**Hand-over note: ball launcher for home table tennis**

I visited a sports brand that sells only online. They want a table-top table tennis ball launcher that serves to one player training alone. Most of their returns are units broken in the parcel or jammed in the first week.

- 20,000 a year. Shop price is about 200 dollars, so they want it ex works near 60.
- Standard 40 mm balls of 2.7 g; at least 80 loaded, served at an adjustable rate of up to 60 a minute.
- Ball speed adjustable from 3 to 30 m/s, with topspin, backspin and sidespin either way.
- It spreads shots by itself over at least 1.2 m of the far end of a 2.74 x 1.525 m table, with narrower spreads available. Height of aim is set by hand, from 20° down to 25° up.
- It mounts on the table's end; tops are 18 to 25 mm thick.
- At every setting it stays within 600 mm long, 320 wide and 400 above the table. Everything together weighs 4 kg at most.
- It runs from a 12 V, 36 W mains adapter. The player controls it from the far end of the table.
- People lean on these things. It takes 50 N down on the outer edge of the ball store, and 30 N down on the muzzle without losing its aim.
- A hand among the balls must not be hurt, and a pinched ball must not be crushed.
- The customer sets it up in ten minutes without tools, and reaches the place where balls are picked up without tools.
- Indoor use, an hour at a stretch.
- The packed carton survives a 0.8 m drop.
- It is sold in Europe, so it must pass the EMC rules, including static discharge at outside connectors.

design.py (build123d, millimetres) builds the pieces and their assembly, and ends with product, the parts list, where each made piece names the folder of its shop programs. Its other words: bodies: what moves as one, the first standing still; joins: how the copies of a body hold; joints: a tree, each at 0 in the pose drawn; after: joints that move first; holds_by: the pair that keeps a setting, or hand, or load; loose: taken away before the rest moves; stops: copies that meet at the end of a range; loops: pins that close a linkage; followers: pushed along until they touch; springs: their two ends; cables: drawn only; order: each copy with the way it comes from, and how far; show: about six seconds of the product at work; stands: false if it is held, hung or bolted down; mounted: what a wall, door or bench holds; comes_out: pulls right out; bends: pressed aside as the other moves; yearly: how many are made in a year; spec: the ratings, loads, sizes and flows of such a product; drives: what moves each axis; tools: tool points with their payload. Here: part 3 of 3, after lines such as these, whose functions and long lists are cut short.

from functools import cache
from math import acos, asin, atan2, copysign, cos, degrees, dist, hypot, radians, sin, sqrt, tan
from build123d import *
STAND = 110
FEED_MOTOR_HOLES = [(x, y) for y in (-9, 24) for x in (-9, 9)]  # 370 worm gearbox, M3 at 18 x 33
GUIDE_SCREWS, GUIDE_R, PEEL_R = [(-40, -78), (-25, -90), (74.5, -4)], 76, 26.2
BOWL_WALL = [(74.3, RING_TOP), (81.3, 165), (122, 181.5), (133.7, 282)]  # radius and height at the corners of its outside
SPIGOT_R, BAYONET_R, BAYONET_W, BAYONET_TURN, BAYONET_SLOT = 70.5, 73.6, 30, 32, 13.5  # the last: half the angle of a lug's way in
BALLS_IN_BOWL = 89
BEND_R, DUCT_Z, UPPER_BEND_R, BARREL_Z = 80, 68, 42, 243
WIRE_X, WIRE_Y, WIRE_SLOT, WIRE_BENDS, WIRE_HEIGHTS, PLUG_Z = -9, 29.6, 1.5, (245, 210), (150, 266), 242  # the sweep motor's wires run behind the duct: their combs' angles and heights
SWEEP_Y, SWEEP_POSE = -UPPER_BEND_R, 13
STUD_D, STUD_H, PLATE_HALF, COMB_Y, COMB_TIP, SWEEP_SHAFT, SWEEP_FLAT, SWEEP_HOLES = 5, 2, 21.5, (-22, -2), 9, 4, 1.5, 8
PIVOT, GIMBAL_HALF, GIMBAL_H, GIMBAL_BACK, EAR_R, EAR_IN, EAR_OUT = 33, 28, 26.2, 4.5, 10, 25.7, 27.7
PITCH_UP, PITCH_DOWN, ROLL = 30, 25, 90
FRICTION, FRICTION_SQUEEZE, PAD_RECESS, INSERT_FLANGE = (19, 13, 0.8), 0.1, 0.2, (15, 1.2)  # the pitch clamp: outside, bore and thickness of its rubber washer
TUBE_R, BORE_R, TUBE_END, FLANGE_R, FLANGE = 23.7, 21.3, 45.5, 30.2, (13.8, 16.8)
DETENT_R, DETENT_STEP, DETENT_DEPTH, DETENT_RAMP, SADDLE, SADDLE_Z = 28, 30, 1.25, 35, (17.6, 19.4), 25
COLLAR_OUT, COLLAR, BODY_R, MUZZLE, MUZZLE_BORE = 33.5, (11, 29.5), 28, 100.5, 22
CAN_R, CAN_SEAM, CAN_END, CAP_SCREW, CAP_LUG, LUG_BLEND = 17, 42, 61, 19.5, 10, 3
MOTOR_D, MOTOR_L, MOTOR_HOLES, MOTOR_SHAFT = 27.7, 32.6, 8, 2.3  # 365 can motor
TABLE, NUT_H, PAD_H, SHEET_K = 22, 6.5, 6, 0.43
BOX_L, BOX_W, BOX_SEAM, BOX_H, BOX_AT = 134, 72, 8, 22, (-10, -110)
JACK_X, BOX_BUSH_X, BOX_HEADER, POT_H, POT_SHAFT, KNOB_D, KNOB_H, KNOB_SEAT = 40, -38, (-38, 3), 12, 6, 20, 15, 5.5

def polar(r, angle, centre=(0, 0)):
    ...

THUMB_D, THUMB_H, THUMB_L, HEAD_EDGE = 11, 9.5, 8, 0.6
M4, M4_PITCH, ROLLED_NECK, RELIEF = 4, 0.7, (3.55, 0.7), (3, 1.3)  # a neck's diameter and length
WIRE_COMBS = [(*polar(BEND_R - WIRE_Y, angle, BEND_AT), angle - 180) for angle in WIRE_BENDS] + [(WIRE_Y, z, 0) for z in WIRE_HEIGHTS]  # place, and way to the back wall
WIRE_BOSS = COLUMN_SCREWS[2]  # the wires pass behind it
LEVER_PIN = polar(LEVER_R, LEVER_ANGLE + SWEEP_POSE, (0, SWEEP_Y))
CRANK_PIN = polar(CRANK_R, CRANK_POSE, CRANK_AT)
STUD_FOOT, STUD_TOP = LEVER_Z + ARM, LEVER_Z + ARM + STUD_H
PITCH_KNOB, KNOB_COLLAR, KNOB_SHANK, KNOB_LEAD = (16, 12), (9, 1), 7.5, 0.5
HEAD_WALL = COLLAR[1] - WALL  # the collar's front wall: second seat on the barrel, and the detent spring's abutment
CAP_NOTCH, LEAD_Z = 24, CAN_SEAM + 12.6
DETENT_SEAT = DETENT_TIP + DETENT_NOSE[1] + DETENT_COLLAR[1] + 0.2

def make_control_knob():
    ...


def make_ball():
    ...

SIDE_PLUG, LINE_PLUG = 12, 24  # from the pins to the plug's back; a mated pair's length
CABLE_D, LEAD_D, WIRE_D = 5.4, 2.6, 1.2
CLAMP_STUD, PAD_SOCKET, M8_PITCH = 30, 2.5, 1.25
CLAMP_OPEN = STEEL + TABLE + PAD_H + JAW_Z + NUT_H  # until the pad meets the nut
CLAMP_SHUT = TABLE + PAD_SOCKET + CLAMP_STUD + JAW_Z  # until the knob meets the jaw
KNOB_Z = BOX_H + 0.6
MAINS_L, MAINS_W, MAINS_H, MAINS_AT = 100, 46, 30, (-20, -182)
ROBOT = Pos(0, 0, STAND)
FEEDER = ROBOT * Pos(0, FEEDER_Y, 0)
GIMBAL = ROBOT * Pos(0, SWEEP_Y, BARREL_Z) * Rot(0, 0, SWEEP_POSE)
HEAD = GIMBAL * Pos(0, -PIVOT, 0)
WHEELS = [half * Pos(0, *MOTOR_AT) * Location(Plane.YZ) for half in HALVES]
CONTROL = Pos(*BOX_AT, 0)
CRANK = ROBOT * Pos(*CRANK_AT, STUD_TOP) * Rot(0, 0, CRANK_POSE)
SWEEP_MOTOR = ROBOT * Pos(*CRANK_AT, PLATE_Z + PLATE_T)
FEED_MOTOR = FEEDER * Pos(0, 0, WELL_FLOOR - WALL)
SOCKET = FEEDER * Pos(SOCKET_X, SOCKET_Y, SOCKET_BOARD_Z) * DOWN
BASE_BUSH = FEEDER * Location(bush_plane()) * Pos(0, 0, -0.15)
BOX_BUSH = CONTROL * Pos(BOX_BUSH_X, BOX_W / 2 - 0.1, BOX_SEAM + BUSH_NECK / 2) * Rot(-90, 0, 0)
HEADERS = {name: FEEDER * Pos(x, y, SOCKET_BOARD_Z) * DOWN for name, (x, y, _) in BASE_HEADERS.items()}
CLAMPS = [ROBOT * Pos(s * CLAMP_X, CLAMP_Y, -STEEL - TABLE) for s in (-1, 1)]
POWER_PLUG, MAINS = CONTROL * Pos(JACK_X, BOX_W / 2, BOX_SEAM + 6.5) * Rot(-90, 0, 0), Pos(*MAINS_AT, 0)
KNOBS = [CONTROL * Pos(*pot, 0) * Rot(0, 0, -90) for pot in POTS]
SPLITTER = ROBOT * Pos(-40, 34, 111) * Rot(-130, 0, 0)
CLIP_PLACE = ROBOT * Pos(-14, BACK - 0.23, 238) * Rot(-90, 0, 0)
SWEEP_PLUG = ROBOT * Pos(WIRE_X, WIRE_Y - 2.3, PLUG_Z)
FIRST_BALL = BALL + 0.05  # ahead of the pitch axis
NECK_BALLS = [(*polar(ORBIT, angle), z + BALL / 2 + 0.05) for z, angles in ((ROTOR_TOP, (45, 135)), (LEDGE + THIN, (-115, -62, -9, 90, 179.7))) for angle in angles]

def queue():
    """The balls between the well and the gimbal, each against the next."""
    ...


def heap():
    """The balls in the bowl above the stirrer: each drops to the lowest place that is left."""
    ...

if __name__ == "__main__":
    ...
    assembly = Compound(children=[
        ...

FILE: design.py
        *[knob * Pos(0, 0, KNOB_Z) * make_control_knob() for knob in KNOBS],  # Control knob
        HEAD * Pos(0, -FIRST_BALL, 0) * make_ball(),  # Ball-1
        HEAD * make_ball(),  # Ball-2
        *[ROBOT * Pos(p) * make_ball() for p in queue()],  # Ball
        *[FEEDER * Pos(p) * make_ball() for p in NECK_BALLS + heap()],  # Ball
    ])


def at(place, x=0, y=0, z=0):
    return [round(v, 3) for v in (place * Pos(x, y, z)).position]


def way(place, x=0, y=0, z=0):
    return [round(v, 5) for v in (place * Pos(x, y, z)).position - place.position]


def copies(name, *numbers):
    return [f"{name}-{n}" for n in numbers]


def some(name, count):
    return copies(name, *range(1, count + 1))


def put(names, direction=None, travel=30, **more):
    return {"put": [names] if isinstance(names, str) else names, **({"from": direction, "travel": travel} if direction else {}), **more}


def cable(d, *runs, finish="black rubber"):
    """Each run is a body, a place and points there; a point may carry its direction."""
    points = [(body, at(place, *p[:3]), way(place, *p[3:]) if p[3:] else None) for body, place, *spots in runs for p in spots]
    through = []
    for k, (body, point, direction) in enumerate(points):
        before, after = Vector(points[max(k - 1, 0)][1]), Vector(points[min(k + 1, len(points) - 1)][1])
        steps = [v.normalized() for v in (Vector(point) - before, after - Vector(point)) if v.length]
        through.append([body, point, [round(v, 3) for v in (Vector(direction) if direction else sum(steps, Vector())).normalized()]])
    return {"d": d, "finish": finish, "through": through}


def made(material, finish, **more):
    return {"material": material, "finish": finish, **more}


def tapped(d, pitch, start, end, male=False):
    return {"male": male, "d": d, "pitch": pitch, "from": list(start), "to": list(end)}


def unit(name, material, finish, grams, **more):
    return {"bought": name, "material": material, "finish": finish, "grams": grams, **more}


BLACK, X, Y, Z = "#2a2c30 plastic", [1, 0, 0], [0, 1, 0], [0, 0, 1]
MINUS_X, MINUS_Y, MINUS_Z = [-1, 0, 0], [0, -1, 0], [0, 0, -1]
HEAD_RIGHT, HEAD_LEFT, HEAD_AHEAD = way(HEAD, 1), way(HEAD, -1), way(HEAD, 0, -1)
OUTWARD, INWARD = (HEAD_RIGHT, HEAD_LEFT), (HEAD_LEFT, HEAD_RIGHT)
FEED_MOTOR_NAME = "worm gear motor JGY-370, 12 V 3 W, 300:1, 18 rpm"
SWEEP_MOTOR_NAME = "worm gear motor 030 with slip clutch (0.2 N m), 12 V 1.5 W, 200:1, 30 rpm"
WHEEL_MOTOR_NAME = "DC motor RS-365 with knurled spindle, 12 V 9 W, 13000 rpm"
SWITCH_POT_NAME, SPEED_POT_NAME = "potentiometer 10k with 3 A switch, 6 mm knurled split shaft", "potentiometer 10k, 6 mm knurled split shaft"
KNOB_NAMES, POT_BODIES, POT_SHAFTS = ("feed knob", "sweep knob", "upper knob", "lower knob"), ["Switch pot-1", *some("Speed pot", 3)], ["Switch pot shaft-1", *some("Speed pot shaft", 3)]
CLAMP_TURNS = [round(travel / M8_PITCH * 360) for travel in (CLAMP_OPEN, CLAMP_SHUT)]
SLACKEN = 180  # the turn of the pitch knob that frees the barrel
WIRES = [(-1, "red rubber"), (1, "black rubber")]
BALLS = some("Ball", 9 + len(NECK_BALLS) + BALLS_IN_BOWL)
QUEUE, NECK, HEAP = BALLS[2:9], BALLS[9:-BALLS_IN_BOWL], BALLS[-BALLS_IN_BOWL:]

MADE = {
    **{name: made("ABS", BLACK) for name in ("Base box", "Feeder deck", "Feeder cover", "Column shell", "Column cover", "Head housing", "Head side plate", "Motor cap", "Spin ring", "Control tray", "Control cover", "Control knob")},
    **{name: made("PC", "clear") for name in ("Feed rotor", "Exit guide", "Gimbal", "Barrel")},
    **{name: made("steel DC01", "zinc steel") for name in ("Sweep rod", "Motor plate")},
    **{name: made("FR4", "green plastic") for name in ("Control board", "Socket board")},
    "Bowl": made("PC", "#5f4520 clear plastic"),
    "Stirrer": made("TPU", "clear"),  # 95 Shore A
    "Sweep lever": made("zinc", "zinc"),
    **{name: made("free-cutting steel 11SMnPb30", "zinc steel") for name in ("Sweep crank", "Feed spindle")},
    "Detent pin": made("cold-heading steel C10C", "zinc steel"),
    **{name: made("spring steel", "steel") for name in ("Detent spring", "Clutch spring")},
    "Ball spring": made("stainless spring steel 301", "stainless steel", flexible=True),
    "Thumb screw": made("cold-heading steel C10C", "nickel", threads=[tapped(M4, M4_PITCH, (0, 0, -ROLLED_NECK[1]), (0, 0, -THUMB_L), True)]),
    "Pitch knob": made("brass C360", "brass", threads=[tapped(M4, M4_PITCH, (0, 0, -RELIEF[1]), (0, 0, -KNOB_SHANK), True)]),
    "Wheel adapter": made("brass C360", "brass"),
    "Wheel hub": made("PA6-GF30", "#e8641e plastic"),
    "Tyre": made("rubber NR", "#e8641e rubber"),
    "Table bracket": made("structural steel S355", "black paint"),
}
STANDARD = {  # the machine screws and set screws that turn or shake have a nylon locking patch
    "ISO7045 M3x6": ("Feed motor screw", "Lug screw", "Pivot screw", "Wheel screw", "Rod screw"), "ISO7045 M3x8": ("Stirrer screw",), "ISO7045 M2.5x5": ("Sweep motor screw", "Wheel motor screw"),
    "ISO7045 M4x10": ("Bracket screw",), "TAPPING 2.9x9.5": ("Guide screw", "Board screw"), "TAPPING 2.9x13": ("Base screw", "Column screw", "Head screw", "Control screw"),
    "TAPPING 2.2x4.5": ("Spring screw",), "TAPPING 2.2x9.5": ("Cap screw",), "ISO4026 M4x5": ("Spindle set screw",), "ISO4026 M3x3": ("Crank set screw",), "ISO2338 4x32": ("Rotor dowel",), "DIN6799 6": ("Rotor clip",),
    "INSERT M4x6": ("Deck insert", "Base insert"), "INSERT M3x4": ("Lug insert", "Pivot insert"), "ISO7089 M3": ("Rod washer",), "ISO7089 M8": ("Clutch washer",),
}
UNITS = {
    "Feed motor": unit(FEED_MOTOR_NAME, "steel", "zinc steel", 155, threads=[tapped(3, 0.5, (*p, 0), (*p, -6)) for p in FEED_MOTOR_HOLES]),
    "Feed motor shaft": unit(FEED_MOTOR_NAME, "steel", "steel", 10),
    "Sweep motor": unit(SWEEP_MOTOR_NAME, "steel", "zinc steel", 38, threads=[tapped(2.5, 0.45, (0, s * SWEEP_HOLES, 0), (0, s * SWEEP_HOLES, 4.5)) for s in (-1, 1)]),
    "Sweep motor shaft": unit(SWEEP_MOTOR_NAME, "steel", "steel", 1.9),
    "Wheel motor": unit(WHEEL_MOTOR_NAME, "steel", "zinc steel", 40, threads=[tapped(2.5, 0.45, (s * MOTOR_HOLES, 0, 0), (s * MOTOR_HOLES, 0, 4)) for s in (-1, 1)]),
    "Wheel motor rotor": unit(WHEEL_MOTOR_NAME, "steel", "steel", 20),
    "Rod bush": unit("brass spacer 5 x 3.2 x 2", "brass C360", "brass", 0.2),
    "Pivot bush": unit("brass spacer 5 x 3.2 x 2.5", "brass C360", "brass", 0.25),
    "Knob insert": unit("knurled steel T-nut M4 x 4, round flange 15 x 1.2", "steel", "zinc steel", 1.7, threads=[tapped(M4, M4_PITCH, (0, 0, INSERT_FLANGE[1]), (0, 0, INSERT_FLANGE[1] - 4))]),
    "Knob washer": unit("mudguard washer 4.3 x 16 x 1.25", "steel", "zinc steel", 1.8),
    "Friction washer": unit("rubber washer 19 x 13 x 0.8, 80 Shore A", "rubber EPDM", "black rubber", 0.15),
    "Lead tie": unit("cable tie 2.4 mm, drawn tight and cut off", "PA6", BLACK, 0.1),
    "Head socket": unit("USB type B socket", "steel", "nickel", 3),
    "Head plug": unit("moulded USB type B plug", "PVC", BLACK, 6),
    "Lead splitter": unit("moulded Y splitter of the head's lead", "PVC", BLACK, 1),
    "Lead clip": unit("self-adhesive cable clip", "PA6", BLACK, 0.5),
    "Cable connector": unit("JST XH connector, 5 poles, 3 A", "PA6", "white plastic", 1),
    "Control connector": unit("JST XH connector with side entry, 5 poles, 3 A", "PA6", "white plastic", 1),
    "Sweep plug": unit("JST SM wire-to-wire connector, 2 poles, 3 A", "PA6", BLACK, 1),
    "Motor connector": unit("JST XH connector, 2 poles, 3 A", "PA6", "white plastic", 0.5),
    "Cable bush": unit("strain relief bush, moulded on the 5.4 mm cable", "PVC", BLACK, 1),
    "Weld nut": unit("weld nut DIN 929 M8", "mild steel S235", "black paint", 6, threads=[tapped(8, M8_PITCH, (0, 0, 0), (0, 0, NUT_H))]),
    "Clamp screw": unit("star knob screw DIN 6336 M8x30 with thrust point", "steel", BLACK, 32, threads=[tapped(8, M8_PITCH, (0, 0, -4.5), (0, 0, -CLAMP_STUD), True)]),
    "Clamp pad": unit("snap-on thrust pad 20 mm", "PA6", BLACK, 2),
    "Power jack": unit("DC power jack 5.5 x 2.1, 12 V 5 A", "PA6", BLACK, 2),
    "Power plug": unit("DC plug 5.5 x 2.1 on the adapter's lead", "PVC", BLACK, 6),
    "Mains adapter": unit("desktop mains adapter, 12 V 3 A output, class II", "ABS", BLACK, 190),
    "Switch pot": unit(SWITCH_POT_NAME, "steel", "zinc steel", 5, threads=[tapped(7, 0.75, (0, 0, POT_H), (0, 0, POT_H + 6), True)]),
    "Switch pot shaft": unit(SWITCH_POT_NAME, "aluminium", "aluminium", 2),
    "Speed pot": unit(SPEED_POT_NAME, "steel", "zinc steel", 4, threads=[tapped(7, 0.75, (0, 0, POT_H), (0, 0, POT_H + 6), True)]),
    "Speed pot shaft": unit(SPEED_POT_NAME, "aluminium", "aluminium", 2),
    "Pot nut": unit("panel nut M7x0.75", "steel", "zinc steel", 0.6, threads=[tapped(7, 0.75, (0, 0, 0), (0, 0, 2))]),
    "Ball": unit("table tennis ball 40 mm", "ABS", "white plastic", 2.7, prop=True),
}


def head_half_steps(k, half):
    out, inward = OUTWARD[k - 1], INWARD[k - 1]
    return [
        put(half), {"group": f"motor {k}", "steps": [put([f"Wheel motor-{k}", f"Wheel motor rotor-{k}"]), put(f"Wheel adapter-{k}", inward)]}, put(f"@motor {k}", out, 55), put(copies("Wheel motor screw", 2 * k - 1, 2 * k), inward),
        put(f"Lead tie-{k}", out), put(f"Motor cap-{k}", out), put(copies("Cap screw", 2 * k - 1, 2 * k), out),
        {"group": f"wheel {k}", "steps": [put(f"Wheel hub-{k}"), put(f"Tyre-{k}", out)]}, put(f"@wheel {k}", inward), put(f"Wheel screw-{k}", inward),
    ]


def motor_lead(k):
    """From the motor's near terminal, through the tie that takes its pull, and out through the notch in the cap."""
    return "head", WHEELS[k], *[(*polar(r, CAP_NOTCH), LEAD_Z, *polar(1, CAP_NOTCH), 0) for r in (10.2, CAN_R)]


def wire_way(*combs):
    """Through the slots of these combs, upward."""
    return [(WIRE_X, y, z, 0, *polar(1, angle + 90)) for y, z, angle in combs]


def set_head(pitch, roll):
    return [{"move": {"pitch knob": SLACKEN}, "seconds": 0.2}, {"move": {"pitch": pitch, "roll": roll}, "seconds": 0.7}, {"move": {"pitch knob": 0}, "seconds": 0.2}]


product = {
    "name": "Table tennis robot",
    "yearly": 20000,

    "pieces": {
        **{name: {"folder": name.lower().replace(" ", "_"), **entry} for name, entry in MADE.items()},
        **{name: {"bought": size} for size, names in STANDARD.items() for name in names},
        **UNITS,
    },
    "bodies": {
        "frame": ["Base box-1"],
        "rotor": ["Feed motor shaft-1", "Feed spindle-1", "Spindle set screw-1", "Rotor dowel-1", "Feed rotor-1", "Clutch spring-1", "Clutch washer-1", "Rotor clip-1", "Stirrer-1", "Stirrer screw-1"],
        "crank": ["Sweep motor shaft-1", "Sweep crank-1", "Crank set screw-1", "Rod bush-1", "Rod washer-1", "Rod screw-1"],
        "rod": ["Sweep rod-1"],
        "gimbal": ["Gimbal-1", "Sweep lever-1", "Rod bush-2", "Rod washer-2", "Rod screw-2"],
        "barrel": ["Barrel-1", "Pivot insert-1", "Knob insert-1", "Pivot bush-1", "Pivot screw-1", "Friction washer-1", "Knob washer-1", "Ball spring-1", "Spring screw-1", "Ball-2"],
        "pitch knob": ["Pitch knob-1"],
        "head": ["Head housing-1", "Head side plate-1", "Spin ring-1", "Detent spring-1", *some("Head screw", 4), *some("Wheel motor", 2), *some("Wheel motor screw", 4), *some("Motor cap", 2), *some("Cap screw", 4), *some("Lead tie", 2)],
        **{name: [f"{piece}-{k}" for piece in ("Wheel motor rotor", "Wheel adapter", "Wheel hub", "Tyre", "Wheel screw")] for k, name in ((1, "upper wheel"), (2, "lower wheel"))},
        "detent": ["Detent pin-1"],
        "served ball": ["Ball-1"],
        **{f"clamp {k}": [f"Clamp screw-{k}", f"Clamp pad-{k}"] for k in (1, 2)},
        **{name: [shaft, f"Control knob-{k}"] for k, (name, shaft) in enumerate(zip(KNOB_NAMES, POT_SHAFTS), 1)},
    },
    "joins": [
        # The knurled inserts are melted into their holes
        *[[insert, "Feeder deck-1", "press"] for insert in some("Deck insert", 3) + copies("Lug insert", 3, 4)],
        *[[insert, "Base box-1", "press"] for insert in some("Base insert", 4) + some("Lug insert", 2)],
        ["Pivot insert-1", "Barrel-1", "press"], ["Knob insert-1", "Barrel-1", "press"],
        ["Sweep lever-1", "Gimbal-1", "press"], ["Rotor dowel-1", "Feed spindle-1", "press"],  # the dowel is m6, in a reamed hole
        ["Bowl-1", "Feeder cover-1", "snap"],  # the bayonet's lugs click past their catches
        *[[f"Wheel adapter-{k}", f"Wheel motor rotor-{k}", "press"] for k in (1, 2)],
        *[[f"Tyre-{k}", f"Wheel hub-{k}", "overmould"] for k in (1, 2)],  # cured on
        *[[f"Weld nut-{k}", "Table bracket-1", "weld"] for k in (1, 2)],  # projection welds
        *[[f"Clamp pad-{k}", f"Clamp screw-{k}", "press"] for k in (1, 2)],  # the pad clicks on and swivels
        *[[f"Control knob-{k}", shaft, "press"] for k, shaft in enumerate(POT_SHAFTS, 1)],
        *[[part, "Socket board-1", "solder"] for part in ("Head socket-1", "Cable connector-1", *some("Motor connector", 2))],
        *[[part, "Control board-1", "solder"] for part in ("Power jack-1", "Control connector-1", *POT_BODIES)],
        ["Head plug-1", "Head socket-1", "press"], ["Power plug-1", "Power jack-1", "press"],  # held by their contact springs, and pulled by hand
        ["Spin ring-1", "Head housing-1", "glue"], ["Lead clip-1", "Column shell-1", "glue"],  # the ring on one half only, so that the side plate comes off
    ],
    "joints": [
        {"name": "feed", "type": "hinge", "on": "frame", "moves": "rotor", "at": at(FEED_MOTOR), "axis": MINUS_Z},
        {"name": "sweep crank", "type": "hinge", "on": "frame", "moves": "crank", "at": at(SWEEP_MOTOR), "axis": Z},
        {"name": "rod", "type": "hinge", "on": "crank", "moves": "rod", "at": at(ROBOT, *CRANK_PIN, STUD_TOP - STUD_H / 2), "axis": Z},
        {"name": "sweep", "type": "hinge", "on": "frame", "moves": "gimbal", "at": at(GIMBAL), "axis": Z},
        {"name": "pitch", "type": "hinge", "on": "gimbal", "moves": "barrel", "at": at(HEAD), "axis": HEAD_LEFT, "range": [-PITCH_DOWN, PITCH_UP], "after": {"pitch knob": SLACKEN}, "holds_by": ["Knob washer-1", "Gimbal-1"]},
        {"name": "pitch knob", "type": "screw", "on": "barrel", "moves": "pitch knob", "at": at(HEAD, EAR_OUT), "axis": HEAD_RIGHT, "pitch": M4_PITCH, "range": [0, 2200], "comes_out": True},
        {"name": "roll", "type": "hinge", "on": "barrel", "moves": "head", "at": at(HEAD, 0, -FLANGE[1]), "axis": HEAD_AHEAD, "range": [-ROLL, ROLL], "holds_by": ["Detent pin-1", "Barrel-1"]},
        {"name": "upper wheel", "type": "hinge", "on": "head", "moves": "upper wheel", "at": at(WHEELS[0]), "axis": HEAD_LEFT},
        {"name": "lower wheel", "type": "hinge", "on": "head", "moves": "lower wheel", "at": at(WHEELS[1]), "axis": HEAD_RIGHT},
        {"name": "detent", "type": "slide", "on": "head", "moves": "detent", "at": at(HEAD, 0, -DETENT_SEAT, DETENT_R), "axis": HEAD_AHEAD, "range": [0, 1.6]},
        {"name": "serve", "type": "slide", "on": "barrel", "moves": "served ball", "at": at(HEAD, 0, -FIRST_BALL), "axis": HEAD_AHEAD, "range": [0, 160], "loose": True},
        *[{"name": f"clamp {k}", "type": "screw", "on": "frame", "moves": f"clamp {k}", "at": at(clamp), "axis": Z, "pitch": M8_PITCH, "range": CLAMP_TURNS} for k, clamp in enumerate(CLAMPS, 1)],
        *[{"name": name, "type": "hinge", "on": "frame", "moves": name, "at": at(knob, z=BOX_H), "axis": MINUS_Z, "range": [-150, 150], "holds_by": [shaft, body]} for name, knob, shaft, body in zip(KNOB_NAMES, KNOBS, POT_SHAFTS, POT_BODIES)],
    ],
    "loops": [{"between": ["rod", "gimbal"], "at": at(ROBOT, *LEVER_PIN, STUD_TOP - STUD_H / 2), "axis": Z}],
    "stops": [
        *[{"joint": "pitch", "at": end, "between": ["Head housing-1", "Gimbal-1"]} for end in (-PITCH_DOWN, PITCH_UP)],
        {"joint": "pitch knob", "at": 0, "between": ["Pitch knob-1", "Knob washer-1"]},
        {"joint": "roll", "at": ROLL, "between": ["Barrel-1", "Head side plate-1"]}, {"joint": "roll", "at": -ROLL, "between": ["Barrel-1", "Head housing-1"]},
        *[{"joint": f"clamp {k}", "at": CLAMP_TURNS[0], "between": [f"Clamp pad-{k}", f"Weld nut-{k}"]} for k in (1, 2)],
        *[{"joint": f"clamp {k}", "at": CLAMP_TURNS[1], "between": [f"Clamp screw-{k}", "Table bracket-1"]} for k in (1, 2)],
    ],
    "followers": [{"joint": "detent", "between": ["Detent pin-1", "Barrel-1"], "toward": -1}],
    "springs": [{"copy": "Detent spring-1", "from": ["detent", at(HEAD, 0, -DETENT_SEAT, DETENT_R)], "to": ["head", at(HEAD, 0, -HEAD_WALL, DETENT_R)]}],
    "bends": [["Ball spring-1", "Ball-1"]],  # the tyres stay in place: their 6 mm of rubber gives up to 1 mm to the ball
    "drives": [  # the peaks are what the board's current limits let through
        {"joint": "feed", "by": ["Feed motor-1", "Feed motor shaft-1"], "rated": 0.6, "peak": 1.1, "speed": 108},
        {"joint": "sweep crank", "by": ["Sweep motor-1", "Sweep motor shaft-1"], "rated": 0.1, "peak": 0.15, "speed": 180},
        *[{"joint": name, "by": [f"Wheel motor-{k}", f"Wheel motor rotor-{k}"], "rated": 0.005, "peak": 0.008, "speed": 69000} for k, name in ((1, "upper wheel"), (2, "lower wheel"))],
    ],
    "tools": [{"on": "Head housing-1", "at": at(HEAD, 0, -MUZZLE), "payload_kg": 0.0027}],
    # One rail: 12 V, 3 A from the mains adapter into the power jack, through a resettable fuse and the switch on the feed knob, which stops all four motors.
    # On the control board each motor has its knob, soft start, comparator, transistor, flyback diode and current limit. Running, and at most when starting or stalled:
    # feed Q1 0.4 and 0.84 A, sweep Q2 0.15 and 0.26 A, wheels Q3 and Q4 0.7 and 0.95 A each. With all four stalled that is 3 A at the pulses' peaks and 2.5 A in the mean
    # on the adapter, the switch and the XH plus pole (3 A each); a USB contact (1.5 A) takes one wheel's current.
    # The five-core control cable takes the plus and the four switched returns to the socket board. From there one pair of wires goes to the feed motor,
    # one up the column, in combs behind the duct, to the sweep motor's plug, and the four-core head lead, from the USB socket, splits to the two wheel motors. There are no sensors, encoders or brakes.
    # Behind the USB socket a TVS diode lies across each wheel motor's pair of contacts, against static discharge
    # The control cable is 3.5 m long, to reach the player, and the adapter has a mains cord of 1.5 m; the one is drawn short and the other left off
    "cables": [
        cable(3.5, ("frame", MAINS, (MAINS_L / 2 + 12, 0, MAINS_H / 2, 1, 0, 0), (92, 16, 6), (104, 60, 2, 0, 1, 0), (100, 140, 3), (74, 166, 9, -1, 0, 0)), ("frame", POWER_PLUG, (0, 0, 28, 0, 0, -1))),
        cable(CABLE_D, ("frame", HEADERS["control"], (0, 0, 9.8, 0, 0, 1)), ("frame", FEEDER, (-42, -70, 24, 0, 1, 0), (-32, -10, 24), (-26, 35, 28), (-32, 59, 37)), ("frame", BASE_BUSH, (0, 0, -6, 0, 0, 1), (0, 0, 8, 0, 0, 1)),
              ("frame", ROBOT, (-68, 299, 36), (-76, 306, 8), (-82, 307, -35), (-86, 298, -82), (-90, 255, 3 - STAND, 0, -1, 0), (-88, 60, 3 - STAND), (-56, -25, 6 - STAND)), ("frame", BOX_BUSH, (0, 0, 9, 0, 0, -1), (0, 0, -5, 0, 0, -1)), ("frame", CONTROL, (BOX_HEADER[0], BOX_HEADER[1] + SIDE_PLUG, BOX_SEAM + 3.3, 0, -1, 0))),
        *[cable(WIRE_D, ("frame", HEADERS["feed"], (-1.25 * s, 0, 9.8, 0, 0, 1)), ("frame", FEEDER * Pos(0.7 * s, 0, 0), (-34, -92, 32), (-26, -50, 30), (-24, 50, 30), (-18, 76, 31)),
                ("frame", FEED_MOTOR, (9 * s - 4, 75, -13.2), (9 * s, 65.8, -13.2, 0, -1, 0)), finish=colour) for s, colour in WIRES],
        *[cable(WIRE_D, ("frame", HEADERS["sweep"], (-1.25 * s, 0, 9.8, 0, 0, 1)), ("frame", FEEDER * Pos(0.65 * s, 0, 0), (-34, -109 + s, 33, 1, 0, 0), (-26.9, -109, 44, 0, 0, 1), (-26.9, -110, 72, 0, 0, 1), (-26.6, -122, 85, 0, -1, 0)),
                ("frame", ROBOT * Pos(0.65 * s, 0, 0), (-18, 72, 91), (-12, 66, 98.5), *wire_way(*WIRE_COMBS[:-1], (WIRE_Y, WIRE_BOSS[1], 0))), ("frame", SWEEP_PLUG, (1.25 * s, 0, -LINE_PLUG / 2, 0, 0, 1)), finish=colour) for s, colour in WIRES],
        *[cable(WIRE_D, ("frame", SWEEP_PLUG, (1.25 * s, 0, LINE_PLUG / 2, 0, 0, 1)), ("frame", ROBOT * Pos(0.65 * s, 0, 0), *wire_way(WIRE_COMBS[-1]), (-12, 23, 281), (-16, 10, 292), (-17.5, -4, 298, 0, -1, 0), (-17.5, -30, 300 + s), (-14, -42 - s, 303 + s)),
                ("frame", SWEEP_MOTOR, (5 * s - 3.5, -33.5, 13.5 + s), (5 * s, -33.3, 9, 0, 0, -1)), finish=colour) for s, colour in WIRES],
        cable(3.4, ("frame", SOCKET, (0, -23, 5.5, 0, -1, 0)), ("frame", ROBOT, (-53, 42, 50), (-46, 27, 66), (-43, 20, 91), (-46, 25, 116), (-47, 42, 127), (-44, 56, 117), (-41, 51, 104)), ("frame", SPLITTER, (0, 0, 6, 0, 0, -1))),
        *[cable(WIRE_D, ("head", wheel, *[(*polar(r, CAP_NOTCH + turn), LEAD_Z - 0.6) for r, turn in spots]), finish=colour)
          for wheel in WHEELS for spots, colour in ((((10.2, 0), (9.2, 14)), "red rubber"), (((10.2, 0), (0, 0), (9.2, 194)), "black rubber"))],
        cable(LEAD_D, motor_lead(0), ("head", HEAD, (44, -33, 66), (18, -17, 58)), ("frame", ROBOT, (-8, -86, 287), (-28, -76, 276), (-41, -68, 263), (-44, -29, 223), (-44, -9, 194), (-44, 13, 166), (-43, 34, 157), (-41, 55, 170), (-39, 62, 192), (-35, 54, 218)),
              ("frame", CLIP_PLACE, (-4, -1.4, 3.4, 1, 0, 0), (6, -1.4, 3.4, 1, 0, 0)), ("frame", ROBOT, (2, 40, 230), (-8, 42, 219), (-27, 42, 212), (-36, 38, 190), (-39, 35, 145), (-40, 29, 126)), ("frame", SPLITTER, (0, 1.4, -6, 0, 0, 1))),
        cable(LEAD_D, motor_lead(1), ("head", HEAD, (-54, -37, -49)), ("frame", ROBOT, (-43, -107, 202), (-43, -88, 201), (-42, -64, 194), (-41, -38, 176), (-40, -20, 151), (-40, 1, 129), (-40, 18, 119)), ("frame", SPLITTER, (0, -1.4, -6, 0, 0, 1))),
    ],
    "order": [
        put("Base box-1"), put(some("Base insert", 4), MINUS_Z), put("Lug insert-1", MINUS_X), put("Lug insert-2", X), put("Cable bush-1", Z),
        {"group": "deck", "steps": [
            put("Feeder deck-1"), put(some("Deck insert", 3), Z), put("Lug insert-3", MINUS_X), put("Lug insert-4", X),
            {"group": "feed drive", "steps": [
                put(["Feed motor-1", "Feed motor shaft-1"]), {"group": "spindle", "steps": [put("Feed spindle-1"), put("Rotor dowel-1", X, 25)]}, put("@spindle", Z), put("Spindle set screw-1", X, 8)]},
            put("@feed drive", MINUS_Z, 100), put(some("Feed motor screw", 4), Z, 60),
            put("Feed rotor-1", Z, 80), put("Clutch spring-1", Z, 50), put("Clutch washer-1", Z), put("Rotor clip-1", MINUS_X, 15), put("Exit guide-1", Z, 60), put(some("Guide screw", len(GUIDE_SCREWS)), Z),
            {"group": "socket board", "steps": [put("Socket board-1"), put(["Head socket-1", "Cable connector-1", *some("Motor connector", 2)], MINUS_Z)]},
            put("@socket board", MINUS_Z), put(some("Board screw", 2), MINUS_Z)]},
        put("@deck", Z, 60), put(some("Base screw", 4), MINUS_Z, 60), put("Feeder cover-1", Z, 50), put(some("Thumb screw", 3), Z),
        *[put(ball, Z, 80) for ball in NECK], put("Stirrer-1", Z), put("Stirrer screw-1", Z),
        put(QUEUE[-1], MINUS_Y, 40), put("Column shell-1", MINUS_Y, 60), put(copies("Lug screw", 2, 4), X),
        {"group": "sweep", "steps": [
            put("Gimbal-1"), put("Sweep lever-1", Z),
            {"group": "barrel", "steps": [put("Barrel-1"), put("Pivot insert-1", HEAD_LEFT), put("Knob insert-1", HEAD_LEFT, 10), put("Friction washer-1", HEAD_RIGHT), put("Ball spring-1", HEAD_AHEAD, 40), put("Spring screw-1", HEAD_AHEAD, 40)]},
            put("@barrel", HEAD_AHEAD, 45), put("Pivot bush-1", HEAD_LEFT), put("Pivot screw-1", HEAD_LEFT), put("Knob washer-1", HEAD_RIGHT), put("Pitch knob-1", HEAD_RIGHT),
            *[put(name, Z) for name in ("Rod bush-2", "Sweep rod-1", "Rod washer-2", "Rod screw-2")],
            {"group": "sweep motor", "steps": [
                put("Motor plate-1"), put(["Sweep motor-1", "Sweep motor shaft-1"], Z), put(some("Sweep motor screw", 2), MINUS_Z), put("Sweep crank-1", MINUS_Z), put("Crank set screw-1", way(CRANK, 0, -1), 10)]},
            put("@sweep motor", Z), *[put(name, MINUS_Z) for name in ("Rod bush-1", "Rod washer-1", "Rod screw-1")]]},
        # The robot lies on its right side from here until the column is shut: the drive stands in the shell's seats and combs, and the wires from the base lie in their slots
        put("@sweep", MINUS_X, 90), put("Sweep plug-1", MINUS_X), *[put(ball, MINUS_X, 60) for ball in QUEUE[1:-1]],
        put("Column cover-1", MINUS_X, 50), put(some("Column screw", 6), MINUS_X), put(copies("Lug screw", 1, 3), MINUS_X), put("Lead clip-1", Y),
        put("Ball-3", path=[list(Vector(0, SWEEP_Y, BARREL_Z) - queue()[0]), way(HEAD, 0, -120)]), put("Ball-2", HEAD_AHEAD, 90), put("Ball-1", HEAD_AHEAD, 50),
        {"group": "housing", "steps": head_half_steps(1, "Head housing-1")},
        {"group": "detent", "steps": [put("Detent pin-1"), put("Detent spring-1", HEAD_AHEAD)]},
        {"group": "side plate", "steps": head_half_steps(2, "Head side plate-1")},
        put("@housing", HEAD_RIGHT, 60), put("@detent", path=[way(HEAD, 0, -1.4), way(HEAD, -40)]), put("@side plate", HEAD_LEFT, 60), put(some("Head screw", 4), HEAD_LEFT), put("Spin ring-1", HEAD_AHEAD),
        put("Head plug-1", MINUS_Y, 15), put("Lead splitter-1", MINUS_X),
        {"group": "bracket", "steps": [put("Table bracket-1"), put(some("Weld nut", 2), Z), put(some("Clamp screw", 2), MINUS_Z), put(some("Clamp pad", 2), path=[[0, 0, 8], [0, -60, 0]])]},
        put("@bracket", MINUS_Z, 10), put(some("Bracket screw", 4), MINUS_Z, 15),
        put("Bowl-1", Z, 20, turn={"at": at(FEEDER), "axis": Z, "angle": BAYONET_TURN}), *[put(ball, Z, 180) for ball in HEAP],
        {"group": "control box", "steps": [
            put("Control cover-1"), {"group": "control board", "steps": [put("Control board-1"), put(["Power jack-1", "Control connector-1"], Z), *[put([body, shaft], Z) for body, shaft in zip(POT_BODIES, POT_SHAFTS)]]},
            put("Cable bush-2", MINUS_Z), put("@control board", MINUS_Z, 40), put(some("Pot nut", 4), Z), put("Control tray-1", MINUS_Z), put(some("Control screw", 4), MINUS_Z), put(some("Control knob", 4), Z)]},
        put("@control box", MINUS_Z, 10), put("Power plug-1", Y, 15), put("Mains adapter-1", MINUS_Y),
    ],
    "show": [
        *set_head(15, 60),
        {"move": {"feed": 180, "sweep crank": 180, "upper wheel": 1800, "lower wheel": 1080}, "seconds": 1.3, "steady": True},
        *set_head(-12, -45),
        {"move": {"feed": 360, "sweep crank": 360, "upper wheel": 3600, "lower wheel": 2160}, "seconds": 1.3, "steady": True},
        *set_head(0, 0),
        {"move": {"feed": 450, "serve": 160, "upper wheel": 4320, "lower wheel": 2880}, "seconds": 0.6, "steady": True},
    ],
    "stands": False,
    "mounted": ["Table bracket-1"],
    "spec": {
        "grams": 3300, "volts": 12, "watts": 36,
        "loads": [  # a hand that leans on the bowl's rim, and one that presses the muzzle down
            {"on": "Bowl-1", "newtons": 50, "way": MINUS_Z, "at": at(FEEDER, 0, BOWL_WALL[-1][0], BOWL_WALL[-1][1])},
            {"on": "Head housing-1", "newtons": 30, "way": MINUS_Z, "at": at(HEAD, 0, -MUZZLE, BODY_R)},
        ],
    },
}
